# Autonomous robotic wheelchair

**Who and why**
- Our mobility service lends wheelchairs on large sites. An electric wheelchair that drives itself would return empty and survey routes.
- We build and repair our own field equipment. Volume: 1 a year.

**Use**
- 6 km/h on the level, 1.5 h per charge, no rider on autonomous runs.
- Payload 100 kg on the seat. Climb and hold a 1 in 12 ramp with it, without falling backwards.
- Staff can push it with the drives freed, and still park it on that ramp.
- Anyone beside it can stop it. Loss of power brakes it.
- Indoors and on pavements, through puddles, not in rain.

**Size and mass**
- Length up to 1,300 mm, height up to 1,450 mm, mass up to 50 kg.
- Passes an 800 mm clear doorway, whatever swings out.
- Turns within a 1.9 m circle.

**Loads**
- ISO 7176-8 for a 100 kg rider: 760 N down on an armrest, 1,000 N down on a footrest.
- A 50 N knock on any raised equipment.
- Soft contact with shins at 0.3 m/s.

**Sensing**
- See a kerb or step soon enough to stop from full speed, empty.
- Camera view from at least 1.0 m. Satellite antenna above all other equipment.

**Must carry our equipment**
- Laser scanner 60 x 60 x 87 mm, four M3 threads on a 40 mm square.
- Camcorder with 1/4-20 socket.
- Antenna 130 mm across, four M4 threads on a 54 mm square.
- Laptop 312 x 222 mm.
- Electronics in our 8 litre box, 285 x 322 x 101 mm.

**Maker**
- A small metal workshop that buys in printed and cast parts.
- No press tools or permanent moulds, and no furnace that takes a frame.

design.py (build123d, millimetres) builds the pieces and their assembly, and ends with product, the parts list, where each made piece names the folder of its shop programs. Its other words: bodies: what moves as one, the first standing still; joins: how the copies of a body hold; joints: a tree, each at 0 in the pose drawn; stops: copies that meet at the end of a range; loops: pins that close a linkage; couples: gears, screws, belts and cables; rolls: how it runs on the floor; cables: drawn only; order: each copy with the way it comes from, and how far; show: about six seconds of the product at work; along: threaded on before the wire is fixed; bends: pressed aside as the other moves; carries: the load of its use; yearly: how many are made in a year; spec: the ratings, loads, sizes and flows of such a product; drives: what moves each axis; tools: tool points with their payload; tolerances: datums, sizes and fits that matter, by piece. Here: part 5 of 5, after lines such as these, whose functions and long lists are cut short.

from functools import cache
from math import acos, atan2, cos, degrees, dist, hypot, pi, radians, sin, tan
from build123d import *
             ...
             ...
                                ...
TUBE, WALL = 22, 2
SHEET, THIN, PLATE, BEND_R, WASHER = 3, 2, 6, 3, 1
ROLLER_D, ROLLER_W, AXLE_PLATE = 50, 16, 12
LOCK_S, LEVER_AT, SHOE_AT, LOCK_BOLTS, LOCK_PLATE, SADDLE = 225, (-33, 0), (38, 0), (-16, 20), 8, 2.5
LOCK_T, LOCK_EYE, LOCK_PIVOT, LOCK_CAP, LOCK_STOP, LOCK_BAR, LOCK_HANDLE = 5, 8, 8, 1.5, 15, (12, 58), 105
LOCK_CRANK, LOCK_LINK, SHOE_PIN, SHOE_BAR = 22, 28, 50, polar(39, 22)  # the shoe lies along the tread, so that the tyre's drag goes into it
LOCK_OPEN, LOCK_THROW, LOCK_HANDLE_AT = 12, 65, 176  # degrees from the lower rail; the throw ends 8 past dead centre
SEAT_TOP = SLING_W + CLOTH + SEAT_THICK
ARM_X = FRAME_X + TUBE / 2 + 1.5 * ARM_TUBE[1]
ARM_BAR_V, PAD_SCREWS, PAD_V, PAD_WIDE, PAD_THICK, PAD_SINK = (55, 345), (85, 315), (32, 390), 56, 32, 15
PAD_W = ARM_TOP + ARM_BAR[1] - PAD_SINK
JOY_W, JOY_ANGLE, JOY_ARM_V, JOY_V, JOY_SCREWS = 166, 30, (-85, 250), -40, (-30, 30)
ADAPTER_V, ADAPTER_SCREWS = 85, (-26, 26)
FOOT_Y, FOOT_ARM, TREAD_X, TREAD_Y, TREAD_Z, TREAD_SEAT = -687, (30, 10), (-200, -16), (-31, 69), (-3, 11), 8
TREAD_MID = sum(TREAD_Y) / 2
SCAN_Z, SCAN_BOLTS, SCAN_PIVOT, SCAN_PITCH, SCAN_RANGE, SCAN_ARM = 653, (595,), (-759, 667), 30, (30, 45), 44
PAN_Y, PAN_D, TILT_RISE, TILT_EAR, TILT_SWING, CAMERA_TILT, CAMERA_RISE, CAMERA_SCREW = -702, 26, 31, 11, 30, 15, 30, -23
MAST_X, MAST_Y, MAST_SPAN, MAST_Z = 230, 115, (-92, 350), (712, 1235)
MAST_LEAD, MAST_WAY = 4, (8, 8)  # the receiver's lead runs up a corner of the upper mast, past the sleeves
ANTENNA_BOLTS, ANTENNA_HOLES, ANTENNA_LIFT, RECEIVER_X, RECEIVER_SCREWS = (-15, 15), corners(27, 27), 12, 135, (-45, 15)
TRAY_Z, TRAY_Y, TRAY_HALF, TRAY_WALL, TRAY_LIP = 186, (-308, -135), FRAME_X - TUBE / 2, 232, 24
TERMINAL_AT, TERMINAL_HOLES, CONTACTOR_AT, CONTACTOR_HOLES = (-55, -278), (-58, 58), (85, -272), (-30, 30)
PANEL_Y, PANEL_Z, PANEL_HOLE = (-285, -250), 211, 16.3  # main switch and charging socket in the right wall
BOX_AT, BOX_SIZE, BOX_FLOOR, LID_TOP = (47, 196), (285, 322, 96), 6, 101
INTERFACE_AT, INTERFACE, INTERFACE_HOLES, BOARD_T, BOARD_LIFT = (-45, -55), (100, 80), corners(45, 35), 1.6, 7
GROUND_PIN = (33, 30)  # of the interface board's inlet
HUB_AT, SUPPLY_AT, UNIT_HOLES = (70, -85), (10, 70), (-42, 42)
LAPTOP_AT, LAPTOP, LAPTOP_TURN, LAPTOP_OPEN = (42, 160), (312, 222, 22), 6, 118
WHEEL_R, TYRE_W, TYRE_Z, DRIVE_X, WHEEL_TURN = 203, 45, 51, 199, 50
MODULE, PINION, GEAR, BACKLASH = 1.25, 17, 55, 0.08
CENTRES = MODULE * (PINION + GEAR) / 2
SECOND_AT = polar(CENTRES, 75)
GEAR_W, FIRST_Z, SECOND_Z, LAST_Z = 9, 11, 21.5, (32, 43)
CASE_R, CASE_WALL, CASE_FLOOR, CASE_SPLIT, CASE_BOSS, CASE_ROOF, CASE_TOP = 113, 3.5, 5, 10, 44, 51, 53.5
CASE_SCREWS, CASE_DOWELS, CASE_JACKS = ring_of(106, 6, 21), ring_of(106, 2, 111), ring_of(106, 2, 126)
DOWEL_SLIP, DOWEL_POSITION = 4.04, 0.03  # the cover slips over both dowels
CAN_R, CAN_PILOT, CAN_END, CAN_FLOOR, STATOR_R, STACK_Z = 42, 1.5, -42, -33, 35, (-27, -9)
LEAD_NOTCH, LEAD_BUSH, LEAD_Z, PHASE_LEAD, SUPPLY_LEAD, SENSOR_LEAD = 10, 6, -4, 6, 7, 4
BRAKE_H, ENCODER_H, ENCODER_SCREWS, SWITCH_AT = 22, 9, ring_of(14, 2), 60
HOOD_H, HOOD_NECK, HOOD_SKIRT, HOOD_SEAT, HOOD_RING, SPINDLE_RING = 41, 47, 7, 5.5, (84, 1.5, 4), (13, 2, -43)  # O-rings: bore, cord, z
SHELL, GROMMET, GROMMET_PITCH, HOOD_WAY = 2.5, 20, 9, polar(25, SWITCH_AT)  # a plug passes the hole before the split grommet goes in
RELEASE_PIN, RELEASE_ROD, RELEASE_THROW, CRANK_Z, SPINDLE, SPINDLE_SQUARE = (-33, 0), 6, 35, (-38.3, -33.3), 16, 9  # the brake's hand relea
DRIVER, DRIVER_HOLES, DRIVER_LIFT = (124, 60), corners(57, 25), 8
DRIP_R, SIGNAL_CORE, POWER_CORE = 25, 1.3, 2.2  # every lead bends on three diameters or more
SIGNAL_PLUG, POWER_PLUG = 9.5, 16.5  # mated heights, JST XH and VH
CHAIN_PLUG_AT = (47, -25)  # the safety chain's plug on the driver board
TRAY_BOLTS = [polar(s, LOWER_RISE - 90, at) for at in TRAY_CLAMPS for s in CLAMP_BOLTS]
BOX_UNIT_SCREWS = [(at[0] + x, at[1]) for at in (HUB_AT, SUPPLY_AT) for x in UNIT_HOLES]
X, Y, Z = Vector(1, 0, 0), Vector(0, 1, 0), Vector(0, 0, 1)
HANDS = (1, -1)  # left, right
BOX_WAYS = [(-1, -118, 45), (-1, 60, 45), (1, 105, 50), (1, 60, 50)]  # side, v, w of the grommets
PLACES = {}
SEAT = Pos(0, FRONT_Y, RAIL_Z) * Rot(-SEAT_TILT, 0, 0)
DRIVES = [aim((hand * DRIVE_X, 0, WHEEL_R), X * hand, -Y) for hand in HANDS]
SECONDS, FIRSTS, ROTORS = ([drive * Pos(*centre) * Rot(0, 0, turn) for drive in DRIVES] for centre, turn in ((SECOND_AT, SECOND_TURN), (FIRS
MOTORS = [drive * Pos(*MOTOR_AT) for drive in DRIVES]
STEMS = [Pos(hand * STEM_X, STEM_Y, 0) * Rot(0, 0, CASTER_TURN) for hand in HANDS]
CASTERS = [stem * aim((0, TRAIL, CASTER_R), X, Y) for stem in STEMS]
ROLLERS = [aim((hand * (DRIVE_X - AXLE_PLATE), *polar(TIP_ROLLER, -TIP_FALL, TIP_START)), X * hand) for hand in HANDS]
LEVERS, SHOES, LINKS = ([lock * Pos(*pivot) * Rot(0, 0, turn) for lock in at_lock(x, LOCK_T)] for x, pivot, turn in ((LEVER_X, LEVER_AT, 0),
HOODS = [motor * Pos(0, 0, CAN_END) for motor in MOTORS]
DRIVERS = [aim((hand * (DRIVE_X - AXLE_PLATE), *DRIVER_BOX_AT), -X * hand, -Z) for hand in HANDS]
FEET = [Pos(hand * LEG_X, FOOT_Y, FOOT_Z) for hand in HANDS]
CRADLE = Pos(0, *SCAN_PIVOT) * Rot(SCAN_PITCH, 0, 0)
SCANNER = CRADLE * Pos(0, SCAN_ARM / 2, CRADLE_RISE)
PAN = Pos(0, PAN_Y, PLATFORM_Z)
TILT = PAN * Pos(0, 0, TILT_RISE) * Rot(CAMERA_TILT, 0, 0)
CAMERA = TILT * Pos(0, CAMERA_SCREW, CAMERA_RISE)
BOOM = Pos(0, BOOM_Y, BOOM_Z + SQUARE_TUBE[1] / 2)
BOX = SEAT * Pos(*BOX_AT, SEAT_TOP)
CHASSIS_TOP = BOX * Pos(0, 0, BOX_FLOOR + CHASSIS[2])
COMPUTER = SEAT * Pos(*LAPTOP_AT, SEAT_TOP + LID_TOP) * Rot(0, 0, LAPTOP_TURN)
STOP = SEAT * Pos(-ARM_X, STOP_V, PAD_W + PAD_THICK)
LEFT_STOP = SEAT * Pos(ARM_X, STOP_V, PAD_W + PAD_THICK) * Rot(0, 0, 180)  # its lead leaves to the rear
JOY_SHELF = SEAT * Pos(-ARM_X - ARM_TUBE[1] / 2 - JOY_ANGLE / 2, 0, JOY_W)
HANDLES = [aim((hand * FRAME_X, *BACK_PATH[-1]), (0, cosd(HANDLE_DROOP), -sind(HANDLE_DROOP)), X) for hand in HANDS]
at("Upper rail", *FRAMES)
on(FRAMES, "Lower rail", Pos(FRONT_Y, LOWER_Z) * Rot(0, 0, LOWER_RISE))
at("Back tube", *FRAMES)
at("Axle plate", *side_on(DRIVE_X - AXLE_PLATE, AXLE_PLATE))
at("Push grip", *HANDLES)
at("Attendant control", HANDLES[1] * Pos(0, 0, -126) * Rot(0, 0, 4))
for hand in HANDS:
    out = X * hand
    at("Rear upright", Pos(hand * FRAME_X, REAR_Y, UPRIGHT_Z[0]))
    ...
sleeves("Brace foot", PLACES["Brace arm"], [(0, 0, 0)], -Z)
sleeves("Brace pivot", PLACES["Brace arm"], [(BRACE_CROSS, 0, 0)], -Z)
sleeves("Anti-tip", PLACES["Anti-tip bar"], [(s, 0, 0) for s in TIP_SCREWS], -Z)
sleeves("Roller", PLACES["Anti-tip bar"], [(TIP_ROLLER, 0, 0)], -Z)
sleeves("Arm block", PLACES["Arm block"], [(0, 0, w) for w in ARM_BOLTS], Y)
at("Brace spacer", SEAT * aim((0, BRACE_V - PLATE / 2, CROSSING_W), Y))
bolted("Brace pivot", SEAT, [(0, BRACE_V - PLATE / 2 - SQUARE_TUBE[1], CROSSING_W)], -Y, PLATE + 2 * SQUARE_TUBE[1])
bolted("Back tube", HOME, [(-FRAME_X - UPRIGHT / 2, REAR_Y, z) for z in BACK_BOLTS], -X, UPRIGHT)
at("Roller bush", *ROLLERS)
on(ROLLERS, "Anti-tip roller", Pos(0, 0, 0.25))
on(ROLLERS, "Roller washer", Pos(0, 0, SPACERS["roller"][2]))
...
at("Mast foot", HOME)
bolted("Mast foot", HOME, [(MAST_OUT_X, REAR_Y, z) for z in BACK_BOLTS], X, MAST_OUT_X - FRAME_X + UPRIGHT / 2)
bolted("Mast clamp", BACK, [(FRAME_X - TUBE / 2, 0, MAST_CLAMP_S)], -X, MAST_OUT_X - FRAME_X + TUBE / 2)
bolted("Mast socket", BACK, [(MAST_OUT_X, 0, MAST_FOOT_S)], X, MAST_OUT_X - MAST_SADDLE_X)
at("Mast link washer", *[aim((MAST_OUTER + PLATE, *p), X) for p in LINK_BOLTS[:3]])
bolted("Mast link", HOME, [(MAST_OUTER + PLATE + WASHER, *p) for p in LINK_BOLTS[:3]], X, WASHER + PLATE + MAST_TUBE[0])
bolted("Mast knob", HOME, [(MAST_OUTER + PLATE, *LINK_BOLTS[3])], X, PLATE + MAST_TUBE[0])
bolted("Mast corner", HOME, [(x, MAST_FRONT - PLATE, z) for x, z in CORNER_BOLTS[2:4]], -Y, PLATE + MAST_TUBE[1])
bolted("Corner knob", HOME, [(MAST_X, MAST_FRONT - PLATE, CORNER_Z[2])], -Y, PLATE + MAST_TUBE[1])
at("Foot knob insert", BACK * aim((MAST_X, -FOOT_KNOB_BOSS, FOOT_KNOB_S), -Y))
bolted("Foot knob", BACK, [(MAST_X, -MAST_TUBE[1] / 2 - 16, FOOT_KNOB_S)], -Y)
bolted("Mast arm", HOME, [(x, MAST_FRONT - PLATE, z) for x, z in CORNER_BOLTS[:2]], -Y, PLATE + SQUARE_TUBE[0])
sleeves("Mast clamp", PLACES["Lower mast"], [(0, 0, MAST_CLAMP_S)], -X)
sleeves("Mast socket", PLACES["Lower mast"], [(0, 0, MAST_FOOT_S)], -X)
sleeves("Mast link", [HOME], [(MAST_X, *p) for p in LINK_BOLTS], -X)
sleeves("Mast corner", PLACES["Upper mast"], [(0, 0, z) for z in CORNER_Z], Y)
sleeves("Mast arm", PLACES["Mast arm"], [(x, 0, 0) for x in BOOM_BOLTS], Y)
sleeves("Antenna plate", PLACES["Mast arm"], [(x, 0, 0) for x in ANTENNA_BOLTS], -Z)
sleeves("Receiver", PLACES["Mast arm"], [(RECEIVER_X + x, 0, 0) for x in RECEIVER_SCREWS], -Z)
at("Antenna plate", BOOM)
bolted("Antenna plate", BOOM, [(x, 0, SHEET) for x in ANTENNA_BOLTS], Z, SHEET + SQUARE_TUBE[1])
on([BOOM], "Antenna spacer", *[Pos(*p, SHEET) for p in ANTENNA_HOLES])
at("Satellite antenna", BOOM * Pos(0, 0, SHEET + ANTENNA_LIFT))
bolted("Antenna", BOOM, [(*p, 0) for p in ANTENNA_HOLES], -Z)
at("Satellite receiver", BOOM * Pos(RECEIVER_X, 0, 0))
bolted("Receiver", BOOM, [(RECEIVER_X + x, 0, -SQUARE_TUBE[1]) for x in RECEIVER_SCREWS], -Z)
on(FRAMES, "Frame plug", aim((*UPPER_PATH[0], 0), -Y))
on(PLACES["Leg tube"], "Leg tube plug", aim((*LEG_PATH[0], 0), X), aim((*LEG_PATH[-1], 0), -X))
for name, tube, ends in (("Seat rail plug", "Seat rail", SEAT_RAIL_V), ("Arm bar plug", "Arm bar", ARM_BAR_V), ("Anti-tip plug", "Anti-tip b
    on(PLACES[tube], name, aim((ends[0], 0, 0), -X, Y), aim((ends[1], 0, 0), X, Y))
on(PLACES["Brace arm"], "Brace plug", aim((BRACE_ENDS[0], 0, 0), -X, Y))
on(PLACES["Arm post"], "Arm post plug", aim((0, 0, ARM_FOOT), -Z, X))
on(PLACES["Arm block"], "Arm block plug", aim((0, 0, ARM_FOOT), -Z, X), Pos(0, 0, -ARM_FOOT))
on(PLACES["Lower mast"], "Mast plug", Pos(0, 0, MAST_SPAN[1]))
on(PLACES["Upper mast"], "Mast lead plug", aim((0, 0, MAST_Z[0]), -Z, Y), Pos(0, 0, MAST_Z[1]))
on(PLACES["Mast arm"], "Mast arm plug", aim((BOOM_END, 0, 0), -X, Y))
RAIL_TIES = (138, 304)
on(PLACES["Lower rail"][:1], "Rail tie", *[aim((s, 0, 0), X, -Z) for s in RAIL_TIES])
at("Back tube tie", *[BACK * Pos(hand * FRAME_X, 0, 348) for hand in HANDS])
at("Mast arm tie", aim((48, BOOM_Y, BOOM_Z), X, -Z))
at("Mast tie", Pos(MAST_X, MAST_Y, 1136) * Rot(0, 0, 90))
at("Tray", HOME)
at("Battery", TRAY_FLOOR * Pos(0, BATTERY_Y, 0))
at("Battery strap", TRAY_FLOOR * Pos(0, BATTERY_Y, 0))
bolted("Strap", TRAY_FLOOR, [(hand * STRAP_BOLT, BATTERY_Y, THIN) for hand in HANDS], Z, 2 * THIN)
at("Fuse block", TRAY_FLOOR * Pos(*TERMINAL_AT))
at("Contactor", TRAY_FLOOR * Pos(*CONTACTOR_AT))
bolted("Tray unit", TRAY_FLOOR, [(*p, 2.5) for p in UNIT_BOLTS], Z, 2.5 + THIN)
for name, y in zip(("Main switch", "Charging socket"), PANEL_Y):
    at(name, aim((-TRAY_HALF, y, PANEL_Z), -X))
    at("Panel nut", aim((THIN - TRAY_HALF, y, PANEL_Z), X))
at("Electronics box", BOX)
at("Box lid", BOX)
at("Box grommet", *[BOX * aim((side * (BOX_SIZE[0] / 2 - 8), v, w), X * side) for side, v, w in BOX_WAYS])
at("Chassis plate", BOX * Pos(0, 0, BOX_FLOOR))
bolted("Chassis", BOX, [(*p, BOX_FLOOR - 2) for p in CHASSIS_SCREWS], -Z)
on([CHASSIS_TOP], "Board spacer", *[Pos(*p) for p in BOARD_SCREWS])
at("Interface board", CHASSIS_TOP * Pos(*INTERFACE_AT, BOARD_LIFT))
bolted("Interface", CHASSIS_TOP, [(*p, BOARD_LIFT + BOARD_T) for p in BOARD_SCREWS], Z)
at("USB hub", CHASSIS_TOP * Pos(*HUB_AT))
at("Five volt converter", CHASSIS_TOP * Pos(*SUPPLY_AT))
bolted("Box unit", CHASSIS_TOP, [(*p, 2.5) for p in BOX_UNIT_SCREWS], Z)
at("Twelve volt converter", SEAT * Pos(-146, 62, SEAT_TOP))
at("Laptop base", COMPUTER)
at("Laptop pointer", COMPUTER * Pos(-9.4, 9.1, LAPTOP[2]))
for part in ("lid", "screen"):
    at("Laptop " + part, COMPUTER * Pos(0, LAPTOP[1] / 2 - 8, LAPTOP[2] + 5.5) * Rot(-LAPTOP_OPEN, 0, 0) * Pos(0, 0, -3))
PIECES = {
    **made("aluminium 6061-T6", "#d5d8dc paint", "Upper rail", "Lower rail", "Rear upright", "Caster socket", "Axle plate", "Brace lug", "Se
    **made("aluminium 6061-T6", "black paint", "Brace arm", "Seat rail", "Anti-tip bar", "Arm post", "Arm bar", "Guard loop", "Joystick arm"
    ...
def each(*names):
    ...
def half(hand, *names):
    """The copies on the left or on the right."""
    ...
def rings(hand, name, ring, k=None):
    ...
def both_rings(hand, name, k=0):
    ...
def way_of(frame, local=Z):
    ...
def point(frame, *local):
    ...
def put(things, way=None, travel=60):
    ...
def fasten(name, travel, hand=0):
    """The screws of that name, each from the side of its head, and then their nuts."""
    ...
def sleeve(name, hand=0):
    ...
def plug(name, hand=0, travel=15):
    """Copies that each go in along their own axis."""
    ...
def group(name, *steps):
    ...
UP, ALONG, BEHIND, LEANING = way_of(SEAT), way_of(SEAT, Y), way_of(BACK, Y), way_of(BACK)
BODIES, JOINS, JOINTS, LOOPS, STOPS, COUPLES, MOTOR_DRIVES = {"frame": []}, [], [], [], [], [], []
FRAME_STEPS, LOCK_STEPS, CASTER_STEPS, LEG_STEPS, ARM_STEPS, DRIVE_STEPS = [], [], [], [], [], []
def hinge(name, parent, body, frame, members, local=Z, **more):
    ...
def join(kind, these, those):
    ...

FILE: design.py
for k, (hand, side) in enumerate(zip(HANDS, ("left", "right"))):
    h, out = lambda *names: half(hand, *names), X * hand
    one = lambda name, n=0: [half(hand, name)[n]]
    brace_arm, spin = [f"Brace arm-{k + 1}"], Z * hand

    # The frames, brace arms, armrests and leg rests are TIG welded; the aluminium is not aged again and is sized for soft seams, and the leg rests are steel
    join("weld", h("Rear upright"), h("Upper rail", "Lower rail", "Axle plate"))
    join("weld", h("Upper rail"), h("Lower rail", "Caster socket", "Seat hook", "Arm block"))
    join("weld", h("Lower rail"), h("Axle plate", "Brace lug"))
    join("weld", h("Seat rail"), brace_arm)
    join("weld", h("Arm post"), h("Arm bar", "Guard loop"))
    join("weld", h("Leg tube"), h("Leg plug", "Leg gusset", "Foot arm"))
    join("glue", h("Reflector"), h("Leg gusset"))
    join("glue", h("Guard pad"), h("Guard panel"))
    join("press", h("Push grip"), h("Back tube"))
    for tube, plugs in (("Upper rail", "Frame plug"), ("Leg tube", "Leg tube plug"), ("Seat rail", "Seat rail plug"), ("Arm bar", "Arm bar plug"), ("Anti-tip bar", "Anti-tip plug"),
                        ("Arm post", "Arm post plug"), ("Arm block", "Arm block plug")):
        join("press", h(tube), h(plugs))
    join("press", brace_arm, [f"Brace plug-{k + 1}"])
    join("clamp", h("Leg clamp"), h("Leg tube"))  # sprung open over the tube, and drawn shut by its screws
    join("clamp", h("Tray clamp"), h("Lower rail"))  # it hooks over the rail, so that the tray hangs on it
    FRAME_STEPS += [group(side + " frame", put(h("Rear upright")), put(h("Lower rail"), -Y, 30), put(h("Upper rail"), -Y, 30), put(h("Axle plate"), out, 30), put(h("Caster socket"), out, 30),
                          put(h("Brace lug"), -out, 30), put(h("Seat hook"), -out, 30), put(h("Arm block"), out, 30), *plug("Frame plug", hand), *plug("Arm block plug", hand), *sleeve("Arm block", hand),
                          put(h("Lock plate"), out, 20), *plug("Lock plate washer", hand), *fasten("Lock plate", 40, hand)),
                    group(side + " brace", put(h("Seat rail")), put(brace_arm, -way_of(PLACES["Brace arm"][k], X), 30), *plug("Seat rail plug", hand),
                          put([f"Brace plug-{k + 1}"], way_of(PLACES["Brace plug"][k]), 15), put([f"Brace foot sleeve-{k + 1}", f"Brace pivot sleeve-{k + 1}"], ALONG * hand, 20))]
    LEG_STEPS += [group(side + " leg rest", put(h("Leg tube")), put(h("Leg plug"), -Z, 30), put(h("Leg gusset"), out, 30), put(h("Foot arm"), -out, 30), *plug("Leg tube plug", hand),
                        put([side.title() + " footplate-1"], Z, 30), *fasten("Footplate", 25, hand), put(h("Latch plate", "Reflector"), out, 15), *fasten("Latch plate", 15, hand)),
                  {"put": [f"@{side} leg rest"], "path": [[0, 0, 33], [hand * 20, -80, 0]]}, *fasten("Latch", 20, hand)]
    extras = [] if hand > 0 else [put(each("Joystick arm"), out, 30), *sleeve("Joystick arm"), *fasten("Joystick arm", 35), put(each("Joystick case", "Joystick knob"), -ALONG, 90), *fasten("Joystick", 20),
                                  put(each("Joystick adapter"), UP, 20), *fasten("Adapter", 15)]
    ARM_STEPS += [group(side + " armrest", put(h("Arm post")), put(h("Arm bar"), UP, 30), put(h("Guard loop"), -ALONG, 30), *plug("Arm bar plug", hand), *plug("Arm post plug", hand), *sleeve("Arm post", hand),
                        put(h("Guard panel"), -out, 30), *fasten("Guard", 20, hand), put(h("Guard pad"), -out, 30),
                        put(h("Arm pad"), UP, 30), *fasten("Arm pad", 44, hand), *extras), put([f"@{side} armrest"], out, 70), put(h("Arm post screw"), out, 50),
                  {"put": h("Arm post nut"), "path": [list(out * -11), list(ALONG * 50), list(out * 80)]}]

    # parking lock: the tyre's pressure holds the toggle on its stop past dead centre, whichever way the wheel pulls
    pin = lambda n: one("Lock bush", n) + one("Lock wave washer", n) + one("Lock pivot screw", n)
    hinge(side + " parking lock", "frame", side + " lock lever", LEVERS[k], h("Lock lever", "Lock grip") + pin(2), range=[-LOCK_THROW, 0], holds_by=one("Lock wave washer") + h("Lock lever"))
    hinge(side + " lock knee", side + " lock lever", side + " lock link", LINKS[k], h("Lock link"))
    hinge(side + " lock shoe", "frame", side + " lock shoe", SHOES[k], h("Lock shoe", "Lock bar") + pin(3))
    LOOPS.append({"between": [side + " lock link", side + " lock shoe"], "at": point(LINKS[k], LOCK_LINK, 0, LOCK_T / 2), "axis": [1, 0, 0]})
    STOPS += [{"joint": side + " parking lock", "at": a, "between": h("Lock lever", "Lock stop screw")} for a in (-LOCK_THROW, 0)]
    join("weld", h("Lock shoe"), h("Lock bar"))
    join("press", h("Lock lever"), h("Lock grip"))
    LOCK_STEPS += [group(side + " lock", put(h("Lock lever")), put(h("Lock grip"), way_of(PLACES["Lock grip"][k], X), 60)), group(side + " shoe", put(h("Lock shoe")), put(h("Lock bar"), out, 20)), *fasten("Lock stop", 15, hand)]
    for layer, pair in (([f"@{side} lock", f"@{side} shoe"], slice(0, 2)), (h("Lock link"), slice(2, 4))):
        LOCK_STEPS += [*[put([part], out, 30) for part in layer], *[put(h(name)[pair], out, 20) for name in ("Lock wave washer", "Lock bush", "Lock pivot screw")]]

    # caster
    axle = way_of(CASTERS[k])
    hinge(side + " caster swivel", "frame", side + " caster fork", STEMS[k], h("Fork crown", "Fork leg", "Caster stem", "Fork nut", "Stem nut", "Stem sleeve", "Stem bearing inner ring", "Caster bearing inner ring",
                                                                              "Caster sleeve", "Fork spacer", "Caster axle screw", "Caster axle nut"))
    hinge(side + " caster roll", side + " caster fork", side + " caster wheel", CASTERS[k], h("Caster hub", "Caster tyre", "Caster bearing outer ring"))
    join("weld", h("Fork crown"), h("Fork leg"))
    join("press", h("Caster socket"), rings(hand, "Stem", "outer"))
    join("snap", h("Caster socket"), h("Socket circlip"))
    join("press", h("Caster hub"), rings(hand, "Caster", "outer") + h("Caster tyre"))
    CASTER_STEPS += [group(side + " caster wheel", put(h("Caster hub")), put(h("Caster tyre"), axle, 40), put(both_rings(hand, "Caster", 0), axle, 20), put(h("Caster sleeve"), -axle, 35), put(both_rings(hand, "Caster", 1), -axle, 20)),
                     group(side + " caster", put(h("Fork crown")), put(h("Fork leg"), -Z, 20), put(h("Caster stem"), Z, 25), put(h("Fork nut"), -Z, 20), put([f"@{side} caster wheel"], -Z, 110), put(h("Fork spacer"), -Z, 100), *fasten("Caster axle", 75, hand)),
                     put(both_rings(hand, "Stem", 1), -Z, 65), put(h("Socket spacer", "Stem sleeve"), -Z, 50), put(both_rings(hand, "Stem", 0), -Z, 20), put(h("Socket circlip"), -Z, 15),
                     put([f"@{side} caster"], -Z, 80), put(h("Stem nut"), Z, 100)]

    # hub drive: only gears and bearings lie in the greased case; its flange and axle are closed with sealant, which is not drawn
    hinge(side + " wheel", "frame", side + " wheel", DRIVES[k] * Pos(0, 0, TYRE_Z),
          h("Hub gear", "Wheel", "Tyre", "Inner tube", "Hub cover", "Hub cap", "Hub cap screw", "Wheel screw", "Wheel dowel", "Hub spacer", "Hub bearing outer ring"), spin)
    shafts = []
    for n, (name, frames) in enumerate((("First", FIRSTS), ("Second", SECONDS))):
        shaft, body = h(name + " pinion"), f"{side} {name.lower()} shaft"
        hinge(body, "frame", body, frames[k] * Pos(0, 0, SECOND_Z), shaft + one("Gear wheel", n) + one("Gear key", n) + rings(hand, "Plate", "inner", n) + rings(hand, "Cover", "inner", n), spin)
        join("press", shaft, one("Gear wheel", n) + rings(hand, "Plate", "inner", n) + rings(hand, "Cover", "inner", n))
        shafts.append(group(body, put(shaft), put(one("Gear key", n), way_of(frames[k], X), 15), put(one("Gear wheel", n), -out, 35), put(both_rings(hand, "Plate", n), -out, 20), put(both_rings(hand, "Cover", n), out, 20)))
    hinge(side + " motor", "frame", side + " rotor", MOTORS[k], h("Motor shaft", "Motor rotor", "Brake disc", "Encoder magnet", "Pinion bearing inner ring", "Tail bearing inner ring"), spin)
    chain = [side + " wheel", side + " second shaft", side + " first shaft", side + " motor"]
    meshes = [h("Second pinion") + h("Hub gear"), h("First pinion") + one("Gear wheel", 1), h("Motor shaft") + one("Gear wheel", 0)]
    COUPLES += [{"follows": fast, "drive": slow, "ratio": -GEAR / PINION, "between": pair} for slow, fast, pair in zip(chain, chain[1:], meshes)]
    # The motor's 120 W give the rated torque up to 360 degrees a second; the top speed is reached on the level.
    MOTOR_DRIVES.append({"joint": side + " wheel", "by": h("Motor stator", "Motor rotor"), "rated": 17, "peak": 25, "speed": 470, "brake": True})  # 0.08 N m / A at 7 and 10 A, through 33.9 : 1
    hinge(side + " brake release", "frame", side + " release lever", HOODS[k] * Pos(0, 0, -HOOD_H), h("Brake release", "Release crank", "Crank screw", "Spindle seal", "Release lever", "Release grip", "Release washer", "Release screw"), spin,
          range=[0, RELEASE_THROW], holds_by=h("Brake", "Brake release"))
    STOPS += [{"joint": side + " brake release", "at": a, "between": h("Release lever", "Brake hood")} for a in (0, RELEASE_THROW)]
    join("press", h("Release lever"), h("Release grip"))
    join("snap", h("Brake hood"), h("Hood grommet"))
    join("snap", h("Driver box"), h("Sensor grommet", "Power grommet"))
    join("press", h("Back plate"), h("Torque pin", "Case dowel", "Axle dowel"))
    join("press", h("Gear cover"), h("Shaft seal"))
    join("press", h("Hub gear"), h("Hub bearing outer ring", "Wheel dowel"))
    join("press", h("Motor shaft"), h("Pinion bearing inner ring", "Tail bearing inner ring"))
    join("glue", h("Motor shaft"), h("Encoder magnet"))
    join("glue", h("Motor can"), h("Motor stator", "Lead bush"))
    join("press", h("Motor shaft"), h("Motor rotor"))
    join("press", h("Wheel"), h("Tyre"))  # the air in the tube presses the beads onto their seats
    hinge(side + " anti-tip roller", "frame", side + " roller", ROLLERS[k] * Pos(0, 0, ROLLER_W / 2), h("Anti-tip roller"), spin)
    DRIVE_STEPS += [
        group(side + " stator", put(h("Motor can")), put(h("Motor stator"), out, 45), put(h("Lead bush"), out, 20)),
        group(side + " rotor", put(h("Motor shaft")), put(both_rings(hand, "Pinion"), -out, 90), put(h("Motor rotor"), -out, 70), put(both_rings(hand, "Tail"), -out, 45)),
        group(side + " hub", put(h("Hub gear")), put(both_rings(hand, "Hub", 0), out, 45), put(h("Hub spacer", "Axle sleeve"), out, 35), put(both_rings(hand, "Hub", 1), out, 20), put(h("Wheel dowel"), out, 20)),
        *shafts, group(side + " gears", put([f"@{side} second shaft"]), put([f"@{side} first shaft"], -Y, 40), put([f"@{side} hub"], way_of(DRIVES[k], -Vector(SECOND_AT) / CENTRES), 40)),
        group(side + " cover", put(h("Gear cover")), put(h("Shaft seal"), -out, 50)),
        group(side + " crank", put(h("Release crank")), put(h("Spindle seal"), -out, 20)),
        group(side + " hood", put(h("Brake hood")), put(h("Hood seal"), out, 15)),
        group(side + " release", put(h("Release lever")), put(h("Release grip"), way_of(PLACES["Release grip"][k], X), 60)),
        group(side + " road wheel", put(h("Wheel")), {"put": h("Inner tube"), "in_place": "opened"}, {"put": h("Tyre"), "in_place": "opened"}),
        group(side + " drive", put(h("Back plate")), put(h("Torque pin"), -out, 20), put(h("Case dowel", "Axle dowel"), out, 20), put(h("Axle"), out, 55), put([f"@{side} rotor"], -out, 35),
              put([f"@{side} stator"], -out, 85), *fasten("Motor", 20, hand), put(h("Brake", "Brake disc", "Brake release"), -out, 40), *fasten("Brake", 35, hand),
              put(h("Encoder", "Encoder magnet"), -out, 20), *fasten("Encoder", 20, hand), put([f"@{side} crank"], -out, 20), *fasten("Crank", 20, hand),
              put([f"@{side} hood"], -out, 65), *fasten("Hood", 50, hand), *plug("Hood grommet", hand),
              put([f"@{side} gears"], out, 75), put(h("Axle washer"), out, 15), *fasten("Axle end", 25, hand), put([f"@{side} cover"], out, 80), *fasten("Case", 25, hand),
              put([f"@{side} road wheel"], out, 60), *fasten("Wheel", 25, hand), put(h("Hub cover"), out, 20), put(h("Hub cap"), out, 20), *fasten("Hub cap", 20, hand)),
        put([f"@{side} drive"], out, 130), put(h("Axle nut washer"), -out, 30), put(h("Axle nut"), -out, 30),
        put(h("Driver box"), -out, 30), *fasten("Driver box", 55, hand), put(h("Driver board"), -out, 45), *fasten("Driver", 45, hand), *plug("Sensor grommet", hand, 10), *plug("Power grommet", hand, 10),
        put(h("Driver gasket"), -out, 15), put(h("Driver lid"), -out, 15), *fasten("Driver lid", 15, hand), put([f"@{side} release"], -out, 20), *plug("Release washer", hand), *fasten("Release", 20, hand),
        group(side + " anti-tip", put(h("Anti-tip bar")), *plug("Anti-tip plug", hand), *sleeve("Anti-tip", hand), *sleeve("Roller", hand), put(h("Roller bush"), out, 25), put(h("Anti-tip roller"), out, 25), put(h("Roller washer"), out, 15), *fasten("Roller", 55, hand)),
        put([f"@{side} anti-tip"], Y, 120), *fasten("Anti-tip", 30, hand)]

hinge("scanner pitch", "frame", "scanner", CRADLE, each("Scanner cradle", "Pitch screw", "Pitch nut", "Pitch wave washer", "Scanner screw", "Scanner base", "Scanner window", "Scanner ring", "Scanner cap", "Scanner pad"), X,
      range=[a - SCAN_PITCH for a in SCAN_RANGE], holds_by=["Scanner bracket-1", "Scanner cradle-1"])
hinge("scanner mirror", "scanner", "mirror", SCANNER * Pos(0, 0, 36), each("Scanner mirror"))
MOTOR_DRIVES.append({"joint": "scanner mirror", "by": ["Scanner base-1", "Scanner mirror-1"], "rated": 0.004, "peak": 0.01, "speed": 14400})
hinge("camera pan", "frame", "pan head", PAN, each("Pan post", "Pan screw", "Pan wave washer", "Tilt screw", "Tilt nut"), holds_by=["Pan wave washer-1", "Camera platform-1"])
# The pan has no stop: the camcorder's lead is unplugged for more than half a turn either way.
TILT_RANGE = [-TILT_SWING - CAMERA_TILT, TILT_SWING - CAMERA_TILT]
hinge("camera tilt", "pan head", "camera", TILT, each("Tilt block", "Camcorder", "Camcorder lens", "Camera screw"), X, range=TILT_RANGE, holds_by=["Pan post-1", "Tilt block-1"])
STOPS += [{"joint": "scanner pitch", "at": a - SCAN_PITCH, "between": ["Pitch screw-2", "Scanner bracket-1"]} for a in SCAN_RANGE]
STOPS += [{"joint": "camera tilt", "at": a, "between": ["Tilt block-1", "Pan post-1"]} for a in TILT_RANGE]
for part in ("Seat", "Back"):  # each cushion lies on hook-and-loop tape, and comes off for the sling's screws
    join("sew", each(part + " cover"), each(part + " sling"))
    join("glue", each(part + " foam"), each(part + " sling"))
join("sew", each("Seat hem"), each("Seat sling"))
JOINS += [[tie, tube, "tie"] for tie, tube in zip(each("Rail tie", "Back tube tie", "Mast arm tie", "Mast tie"), 2 * half(1, "Lower rail") + each("Back tube", "Mast arm", "Upper mast"))]
join("glue", each("Bumper frame"), each("Front upright", "Sensor post", "Bumper bar"))  # taped to the subframe
join("glue", each("Shelf"), each("Shelf edging"))
join("glue", each("Scanner cap"), each("Scanner pad"))
join("press", each("Lower mast"), each("Mast plug"))
join("press", each("Upper mast"), each("Mast lead plug"))
join("press", each("Mast foot"), each("Foot knob insert"))
join("press", each("Mast arm"), each("Mast arm plug"))
for hand in HANDS:
    join("glue", half(hand, "Stop base"), half(hand, "Arm pad"))  # double-sided tape
join("clamp", each("Attendant control"), half(-1, "Back tube"))
join("snap", each("Electronics box"), each("Box grommet", "Box lid"))
join("rests", each("Electronics box", "Twelve volt converter"), each("Seat cover"))
join("rests", each("Laptop base"), each("Box lid"))

# Machine screws in tapped holes are set with medium thread lock; screws through round tubes and plastics are tightened to 2 N m.
SCANNER_UP, CAMERA_UP = way_of(SCANNER), way_of(TILT)
ORDER = [
    *FRAME_STEPS, put(["@left frame"]), put(["@left brace"], UP, 60), put(each("Brace spacer"), -ALONG, 30), put(["@right brace"], -ALONG, 50), *fasten("Brace pivot", 65),
    {"put": ["@right frame"], "path": [list(UP * -18), [-90, 0, 0]]}, *fasten("Brace foot", 45), *CASTER_STEPS, *LEG_STEPS,
    group("tray", put(each("Tray")), put(each("Fuse block", "Contactor"), Z, 60), *fasten("Tray unit", 20), put(each("Main switch", "Charging socket"), -X, 35), put(each("Panel nut"), X, 30),
          put(each("Battery"), Z, 90), put(each("Battery strap"), Z, 90), *fasten("Strap", 20)),
    put(["@tray"], -Z, 160), *[put(half(hand, "Tray clamp"), X * hand, 35) for hand in HANDS], *fasten("Tray clamp", 20), *LOCK_STEPS,
    put(each("Back tube"), Z, 160), *fasten("Back tube", 45), *ARM_STEPS, put(each("Attendant control"), way_of(HANDLES[1]), 160), put(each("Push grip"), way_of(HANDLES[0]), 110), *DRIVE_STEPS,
    group("mast", put(each("Lower mast")), *sleeve("Mast clamp"), *sleeve("Mast socket"), put(each("Mast clamp"), LEANING, 170), put(each("Mast foot"), -LEANING, 70), *fasten("Mast socket", 65), *plug("Mast plug"), put(each("Mast link"), X, 30), put(each("Upper mast"), Y, 50),
          *sleeve("Mast link"), *plug("Mast link washer"), *fasten("Mast link", 50), *fasten("Mast knob", 50), put(each("Mast corner"), -Y, 30), put(each("Mast arm"), -X, 70), *sleeve("Mast corner"), *fasten("Mast corner", 50), *fasten("Corner knob", 50),
          *sleeve("Mast arm"), *fasten("Mast arm", 40), *plug("Foot knob insert"), *fasten("Foot knob", 25),
          put(each("Antenna plate"), Z, 20), *sleeve("Antenna plate"), *fasten("Antenna plate", 40), put(each("Antenna spacer"), Z, 20), put(each("Satellite antenna"), Z, 30), *fasten("Antenna", 30),
          put(each("Satellite receiver"), Z, 30), *sleeve("Receiver"), *fasten("Receiver", 35), *plug("Mast arm plug"), *plug("Mast lead plug")),
    put(["@mast"], X, 60), *fasten("Mast foot", 90), *fasten("Mast clamp", 90),
    group("seat", put(each("Seat sling")), put(each("Seat hem"), UP, 20), put(each("Seat strip"), -ALONG, 420)), group("back", put(each("Back sling")), put(each("Back strip"), LEANING, 400)),
    put(["@seat"], UP, 40), *fasten("Seat sling", 22), put(each("Seat foam"), UP, 60), put(each("Seat cover"), UP, 60),
    put(["@back"], BEHIND, 30), *fasten("Back sling", 22), put(each("Back foam"), -BEHIND, 50), put(each("Back cover"), -BEHIND, 50),
    put(each("Stop base"), UP, 30),
    group("stop box", put(each("Stop box")), put(half(-1, "Emergency stop button", "Start button"), UP, 35), put(half(-1, "Button nut"), -UP, 45)), put(["@stop box"], UP, 45),
    group("left stop box", put(each("Left stop box")), put(half(1, "Emergency stop button"), UP, 35), put(half(1, "Button nut"), -UP, 45)), put(["@left stop box"], UP, 45), *fasten("Stop box", 18),
    group("electronics", put(each("Electronics box")), *[put([c], way_of(place), 20) for c, place in zip(each("Box grommet"), PLACES["Box grommet"])], put(each("Chassis plate"), UP, 100), *fasten("Chassis", 15),
          put(each("Board spacer"), UP, 100), put(each("Interface board"), UP, 100), *fasten("Interface", 100), put(each("USB hub", "Five volt converter"), UP, 100), *fasten("Box unit", 100), put(each("Box lid"), UP, 30)),
    put(["@electronics"], UP, 200), put(each("Twelve volt converter"), UP, 200), put(each("Laptop base", "Laptop pointer", "Laptop lid", "Laptop screen"), -ALONG, 400),
    group("scanner", put(each("Scanner cradle")), put(each("Scanner base", "Scanner window", "Scanner ring", "Scanner cap", "Scanner mirror"), SCANNER_UP, 30), *fasten("Scanner", 30),
          put(each("Scanner pad"), -way_of(SCANNER, Y), 30)),
    group("camera head", put(each("Camera platform")), put(each("Pan post"), Z, 20), put(each("Pan wave washer"), -Z, 15), *fasten("Pan", 25)),
    group("camera", put(each("Tilt block")), put(each("Camcorder", "Camcorder lens"), CAMERA_UP, 20), *fasten("Camera", 25)),
    group("subframe", put(each("Sensor post")), put(each("Cross rail"), Y, 30), put(each("Front upright"), -Y, 30), *fasten("Cross rail", 55), *[put(half(hand, "Side plate"), X * hand, 20) for hand in HANDS],
          *fasten("Side plate", 50), put(each("Shelf", "Scanner bracket"), -Y, 30), put(["@camera head"], Z, 90), *fasten("Post", 35), put(["@scanner"], SCANNER_UP, 70), *plug("Pitch wave washer"), *plug("Pitch screw", 0, 18),
          *[{"put": [half(hand, "Pitch nut")[n]], "path": [[-7 * hand, 0, 0], *slide, [0, -60, 0]]} for n, slide in ((1, [list(way_of(CRADLE, Y) * -SCAN_ARM)]), (0, [])) for hand in HANDS],
          put(["@camera"], X, 40), *fasten("Tilt", 45), put(each("Shelf edging"), Z, 20), put(each("Bumper frame"), -Y, 100), put(each("Bumper bar"), -Y, 30)),
    {"put": each("Leg clamp"), "in_place": "opened"}, put(["@subframe"], -Y, 220), *fasten("Leg clamp", 20), {"put": each("Rail tie", "Back tube tie", "Mast arm tie", "Mast tie"), "in_place": "tied"}]


def lead(d, colour, *stations):
    """A cable through points; one that moves is given with its body."""
    bodies = [s[0] if isinstance(s[0], str) else "frame" for s in stations]
    spots = [Vector(*(s[1] if isinstance(s[0], str) else s)) for s in stations]
    runs = [b - a for a, b in zip(spots, spots[1:])]
    ways = [runs[0], *(a.normalized() * b.length + b.normalized() * a.length for a, b in zip(runs, runs[1:])), runs[-1]]
    return {"d": d, "finish": colour + " rubber", "through": [[body, [round(v, 2) for v in p], [round(v, 4) for v in way.normalized()]] for body, p, way in zip(bodies, spots, ways)]}


def within(frame, *spots):
    return [point(frame, *p) for p in spots]


def through_wall(n, across, up):
    """Into the electronics box by its grommet n."""
    side, v, w = BOX_WAYS[n]
    return within(BOX, *[(side * x, v + across, w + up) for x in (BOX_SIZE[0] / 2 + 3, BOX_SIZE[0] / 2 - 7, BOX_SIZE[0] / 2 - 18)])


def to_interface(x, y):
    return within(CHASSIS_TOP, *[(INTERFACE_AT[0] + x, INTERFACE_AT[1] + y, z) for z in (34, BOARD_LIFT + BOARD_T)])

def to_hub(x):
    return within(CHASSIS_TOP, (HUB_AT[0] + x, HUB_AT[1] + 52, 16), (HUB_AT[0] + x, HUB_AT[1] + 22, 12))


def along_rail(x):
    return within(PLACES["Lower rail"][0], *[(s, TUBE / 2 + 7, x) for s in (RAIL_TIES[0] - 8, LOCK_S, RAIL_TIES[1] + 4)])


def through_mast():
    """Up the upper mast, straight through both plugs."""
    return within(PLACES["Upper mast"][0], *[(*MAST_WAY, end + z) for end in MAST_Z for z in (-6, 0, 6)])


def through_grommet(name, k, side):
    """From outside inward."""
    return within(PLACES[name][k], *[(0, side * GROMMET_PITCH / 2, z) for z in (9, 0, -5)])


def drip_loop(hand, grommet):
    """Over the motor, down beside the driver box, and from below through the grommet's stations."""
    x, y, z = grommet[0]
    over = [(x - 2 * hand * DRIP_R, *polar(y + DRIP_R, a, (-DRIP_R, z))) for a in (90, 60, 30)]
    under = [(x - hand * DRIP_R * (1 - cosd(a)), y, z - DRIP_R * sind(a)) for a in range(150, 0, -30)]
    return over + under + grommet


def to_plug(box, grommet, spot, high, *over):
    """Down into a plug of the driver board, over stations of (x, share of the way across that is left, z)."""
    across, board = (box.inverse() * Pos(*grommet[0])).position.Y - spot[1], DRIVER_LIFT + BOARD_T
    return within(box, *[(x, spot[1] + share * across, z) for x, share, z in over], (*spot, board + high), (*spot, board))


# The black lead, from the fuse block along the left rail into the electronics box
BLACK_WAY = [(-5, -290, 206), (40, -304, 234), (120, -344, 272), (180, -349, 298), *along_rail(1.5), (211, -112, 350), (218, -108, 410), (217, -116, 480), *through_wall(2, 3, -4),
             *within(CHASSIS_TOP, (72, 70, 60), (-6, 20, 58))]

# Supply rails
#   24 V, 20 A: battery, fuse block (main 20 A), main switch, contactor, back to the fuse block, and by a 10 A fuse and a lead each (1.5 mm2) to the driver boards' J1.
#   Charging, 2 A: socket, fuse block (5 A), battery, ahead of the main switch. The socket's third pin is the inhibit, its fourth the pack's thermistor.
#   24 V, 3 A: fuse block (5 A), red and black leads along the left rail to J1 of the interface board, which passes it on to both converters.
#   12 V, 4 A: twelve volt converter to the scanner (0.7 A).   5 V, 3 A: five volt converter to the USB hub, which feeds the receiver and the joystick.
# Loads and inputs
#   Each motor: its driver board's bridge (J2), phase lead. Each brake with its release switch: the board's J4. Each encoder: the board's J3.
#   Both driver boards: RS-485 pair from the interface board's J2, in the black lead to the fuse block's terminals, and on in the supply leads.
#   Safety chain, 0.7 A, in the same leads: interface board (1.1 A fuse), left and right stop button, left and right release switch (all normally closed), contactor coil, the board's coil switch.
#   From the chain's end the contactor's auxiliary contact feeds the driver boards' J6. Brake coils and gate drivers hang on that line alone,
#   so that a stop, a lifted lever or a dropped contactor shuts the bridges and closes the brakes, whatever a coasting motor generates.
#   The charger's plug grounds the inhibit, which holds the coil switch off.
#   Start button: the right stop button's lead, on the interface board's J3. Joystick: its adapter, then USB hub. Attendant control: interface board.
#   Scanner, receiver, camcorder, interface board: USB hub, and from there the laptop. Antenna: coaxial lead to the receiver.
CABLES = [
    lead(3.5, "red", (-104, -230.5, 238), (-100, -244, 232), (-84, -252, 208), (-76, -263, 200)),
    lead(3.5, "black", (-88, -230.5, 238), (-84, -244, 232), (-68, -252, 208), (-60, -263, 200)),
    lead(3.5, "red", (-5, -284, 202), (28, -284, 210), (63, -280, 222)),
    lead(3.5, "red", (-5, -272, 202), (28, -268, 208), (63, -264, 216)),
    lead(3, "grey", (-5, -266, 206), (28, -259, 216), (63, -257, 226)),
    *[lead(3.5, "red", (27 - TRAY_HALF, PANEL_Y[0] + y, PANEL_Z), (-132, PANEL_Y[0] + y, 209), (-105, PANEL_Y[0] + y, 203)) for y in (-3, 3)],
    lead(4, "black", (27 - TRAY_HALF, PANEL_Y[1], PANEL_Z), (-130, -256, 208), (-105, -270, 203)),
    lead(2, "white", (27 - TRAY_HALF, PANEL_Y[1], PANEL_Z + 4), (-136, -248, 222), (-118, -241, 234), (-114, -230.5, 238)),
    lead(3, "red", (-5, -278, 206), (40, -296, 236), (120, -336, 276), (176, -342, 300), *along_rail(-2), (206, -118, 354), (213, -116, 410), (212, -124, 480), *through_wall(2, -4, -3),
         *within(CHASSIS_TOP, (70, 60, 52), (0, 10, 50)), *to_interface(38, 30)),
    lead(4, "black", *BLACK_WAY, *to_interface(22, 30)),
    lead(POWER_CORE, "black", *BLACK_WAY, *to_interface(*GROUND_PIN)),  # that lead's ground core, which leaves its sheath inside the box
    lead(3, "red", *within(CHASSIS_TOP, (SUPPLY_AT[0] + 20, SUPPLY_AT[1] - 26, 14), (SUPPLY_AT[0] + 20, SUPPLY_AT[1] - 44, 20), (10, 0, 40)), *to_interface(43, 10)),
    lead(3, "white", *within(CHASSIS_TOP, (SUPPLY_AT[0] + 34, SUPPLY_AT[1], 14), (80, 62, 16), (98, 10, 16)), *to_hub(28)),
    lead(4, "grey", *to_interface(-25, -32)[::-1], *within(CHASSIS_TOP, (-40, -70, 58), (20, -20, 46)), *to_hub(-28)),
    lead(3, "orange", *within(SEAT, (-160, 10, 140), (-162, -8, 128), (-140, -12, 96), (-112, 10, 92), (-114, 53, 112)), *through_wall(0, -3, -5), *to_interface(-43, 10)),
    lead(3, "yellow", *within(SEAT, (-150, 10, 146), (-153, -14, 132), (-134, -20, 98), (-106, 6, 88), (-112, 51, 104)), *through_wall(0, 3, -5), *to_interface(-43, 18)),
    lead(5, "black", ("scanner", point(SCANNER, 12, 30, 22)), ("scanner", point(SCANNER, 16, 44, 24)), (30, -688, 722), (26, -655, 690), (-20, -610, 590), (-80, -520, 545), *within(SEAT, (-112, 10, 120), (-116, 61, 126)),
         *through_wall(0, -4, 2), *within(CHASSIS_TOP, (-90, -112, 56), (-10, -60, 64), (44, -14, 40)), *to_hub(-18)),
    lead(3, "white", *within(SEAT, (-124, 30, 140), (-114, 22, 138), (-112, -10, 120)), (-84, -530, 535), (-26, -616, 584), (20, -660, 690), (22, -690, 716), ("scanner", point(SCANNER, 6, 44, 14)), ("scanner", point(SCANNER, 2, 30, 12))),
    lead(3.5, "black", ("camera", point(CAMERA, -12, 86, 51)), ("camera", point(CAMERA, -14, 106, 46)), (-24, -630, 1040), (-12, -660, 950), (-12, -669, 880), (-13, -669, 790), (-14, -666, 700), (-40, -620, 570), (-96, -530, 548),
         *within(SEAT, (-118, 8, 132), (-116, 58, 132)), *through_wall(0, 2, 4), *within(CHASSIS_TOP, (-86, -106, 64), (-10, -52, 70), (50, -8, 44)), *to_hub(-8)),
    lead(2.5, "red", *within(STOP, (0, 7.5, 20), (0, 0, 18), (0, -7.5, 20))),
    lead(4, "black", *within(STOP, (0, -22.5, 24), (0, -30, 27), (0, -42, 27), (4, -58, 16)), *within(SEAT, (-190, 48, 262), (-170, 110, 205), (-140, 200, 160)), *through_wall(1, -4, -3), *within(CHASSIS_TOP, (-100, 30, 44)), *to_interface(-20, 30)),
    lead(3, "black", *within(LEFT_STOP, (0, 7.5, 20), (0, -8, 23), (0, -30, 27), (0, -42, 27)), *within(SEAT, (220, 182, 277), (198, 210, 264), (193.5, 234, 228), (199, 246, 178)), *through_wall(3, 0, 0),
         *within(CHASSIS_TOP, (92, 48, 68), (40, -10, 76), (10, -56, 74)), *to_interface(43, -12)),
    lead(3, "green", *within(JOY_SHELF, (0, JOY_V + 54, 20), (0, 36, 24), (0, ADAPTER_V - 14, 8))),
    lead(3.5, "black", *within(JOY_SHELF, (16, ADAPTER_V + 10, 11), (30, ADAPTER_V + 14, 24), (62, ADAPTER_V + 50, 28)), *within(SEAT, (-140, 215, 166)), *through_wall(1, 3, -4), *within(CHASSIS_TOP, (-60, 30, 62), (40, 10, 52)), *to_hub(2)),
    lead(3.5, "black", point(PLACES["Attendant control"][0], 40, 16, 0), point(PLACES["Attendant control"][0], 34, 40, -4), (-200, 120, 800), (-216, 44, 720), (-212, -4, 660), (-190, -56, 620), *within(SEAT, (-140, 300, 140)),
         *through_wall(1, 4, 3), *within(CHASSIS_TOP, (-90, 36, 54)), *to_interface(-4, 30)),
    lead(4, "white", *within(COMPUTER, (-LAPTOP[0] / 2, 80, 10), (-LAPTOP[0] / 2 - 22, 82, 10), (-LAPTOP[0] / 2 - 38, 84, -20)), *through_wall(1, -3, 4), *within(CHASSIS_TOP, (-56, 40, 70), (52, 18, 58)), *to_hub(11)),
    lead(4, "red", *to_hub(19)[::-1], *within(CHASSIS_TOP, (96, 30, 40), (100, 90, 46)), *through_wall(2, 0, 4)[::-1], (211, -105, 556), (195, -66, 610), (194, -32, 690), (206, 6, 742), (238, 9, 745), (256, 38, 738), (252, 80, 704),
         (243, 106, 690), *through_mast(), (224, 118, 1257), point(BOOM, RECEIVER_X + 66, 0, 28)),
    lead(5, "grey", point(BOOM, 48, 22, SHEET + ANTENNA_LIFT), point(BOOM, 48, 22, -14), (66, 124, 1190), (130, 118, 1162), (192, 118, 1138), (208, 128, 1160), (204, 167, 1205), (194, 165, 1240), point(BOOM, RECEIVER_X + 52, 32, 22)),
]
for k, (hand, box, motor, hood) in enumerate(zip(HANDS, DRIVERS, MOTORS, HOODS)):
    mirror = lambda *spots: [(hand * x, y, z) for x, y, z in spots]
    start = TERMINAL_AT[0] + 24 + 8 * hand
    supply, phases = (through_grommet("Power grommet", k, side) for side in (1, -1))
    CABLES.append(lead(SUPPLY_LEAD, "black", (start, -268, 210), (start, -264, 250), (start, -232, 274), *mirror((50, -170, 282), (105, -100, 290)), *drip_loop(hand, supply)))
    CABLES.append(lead(PHASE_LEAD, "yellow", *within(motor, (30, 0, LEAD_Z - 1.5), (STATOR_R + 1, 0, LEAD_Z), (CAN_R, 0, LEAD_Z)), *mirror((194, -119, 206), (190, -130, 223), (180, -124, 245), (132, -70, 274)),
                       *drip_loop(hand, phases)))
    # The power leads' sheaths end inside the box, the sensor leads' inside the hood; their cores run on side by side, and each set is drawn as one
    CABLES.append(lead(POWER_CORE, "red", supply[-1], *to_plug(box, supply, (-54, 2), POWER_PLUG, (50, 0.9, 22), (-34, 0, 35), (-50, 0, 33))))
    CABLES.append(lead(SIGNAL_CORE, "orange", supply[-1], *to_plug(box, supply, CHAIN_PLUG_AT, SIGNAL_PLUG, (68, 0.6, 18), (64, 0.2, 19), (52, 0, 23))))
    CABLES.append(lead(POWER_CORE, "yellow", phases[-1], *to_plug(box, phases, (54, 0), POWER_PLUG, (65, 0.9, 29), (60, 0.5, 31))))
    for side, (r, z), spot, over in ((-1, (11, -BRAKE_H - 5), (8, -25), [(58, 1, 24), (23, 0.4, 35), (11, 0.1, 28)]), (1, (33, -20), (26, -25), [(62, 0.9, 25), (39, 0.2, 32), (32, 0.1, 29)])):
        outlet, inlet = through_grommet("Hood grommet", k, side)[::-1], through_grommet("Sensor grommet", k, side)
        CABLES.append(lead(SIGNAL_CORE, "grey", point(hood, *polar(r, SWITCH_AT), z), *outlet[:2]))
        CABLES.append(lead(SENSOR_LEAD, "grey", *outlet, *mirror((90, -82 - 4 * side, 210 - 22 * hand), (86, -80 - 4 * side, 257), (111, -56, 269 + 4 * side * hand)),
                           *drip_loop(hand, inlet), *to_plug(box, inlet, spot, SIGNAL_PLUG, *over)))

product = {
    "name": "Autonomous robotic wheelchair", "yearly": 1, "pieces": PIECES, "bodies": BODIES, "joins": JOINS, "joints": JOINTS, "loops": LOOPS, "couples": COUPLES, "drives": MOTOR_DRIVES,
    "stops": STOPS, "bends": [list(pair) for soft in ("Tyre", "Inner tube") for pair in zip(each(soft), each("Lock bar"))],
    "rolls": {"along": [0, -1, 0], "wheels": [["left wheel", "Tyre-1"], ["right wheel", "Tyre-2"], ["left caster roll", "Caster tyre-1"], ["right caster roll", "Caster tyre-2"]]},
    "tools": [{"on": "Seat cover-1", "at": point(SEAT, 0, 200, SEAT_TOP), "payload_kg": 100}],
    "tolerances": {name: {"features": [{"at": [*p, z], "d": d, "position": DOWEL_POSITION} for p in CASE_DOWELS]} for name, z, d in (("Back plate", CASE_SPLIT - 3, 4), ("Gear cover", CASE_SPLIT + 3, DOWEL_SLIP))},
    "cables": CABLES, "order": ORDER, "carries": [{"on": ["Seat rail-1", "Seat rail-2"], "newtons": 1000}],
    "show": [{"move": {"camera pan": 35, "camera tilt": -25, "scanner pitch": 10, "left caster swivel": 155, "right caster swivel": 155}, "seconds": 1.5},
             {"move": {"roll": 900, "scanner mirror": 1800, "camera pan": -35}, "seconds": 3},
             {"move": {"roll": 1300, "scanner mirror": 2880, "camera pan": 0, "camera tilt": 0, "scanner pitch": 0}, "seconds": 1.5}],
    "spec": {"grams": 42000, "volts": 24, "watts": 270, "run_hours": 1.5, "use": "vehicle",
             "loads": [{"on": "Arm bar-1", "newtons": 760, "way": [0, 0, -1], "at": point(SEAT, ARM_X, PAD_SCREWS[0], PAD_W + PAD_SINK)},  # ISO 7176-8 for a rider of 100 kg
                       {"on": "Foot arm-1", "newtons": 1000, "way": [0, 0, -1], "at": point(FEET[0], sum(TREAD_X) / 2, TREAD_MID, FOOT_ARM[1] / 2)}]},
}
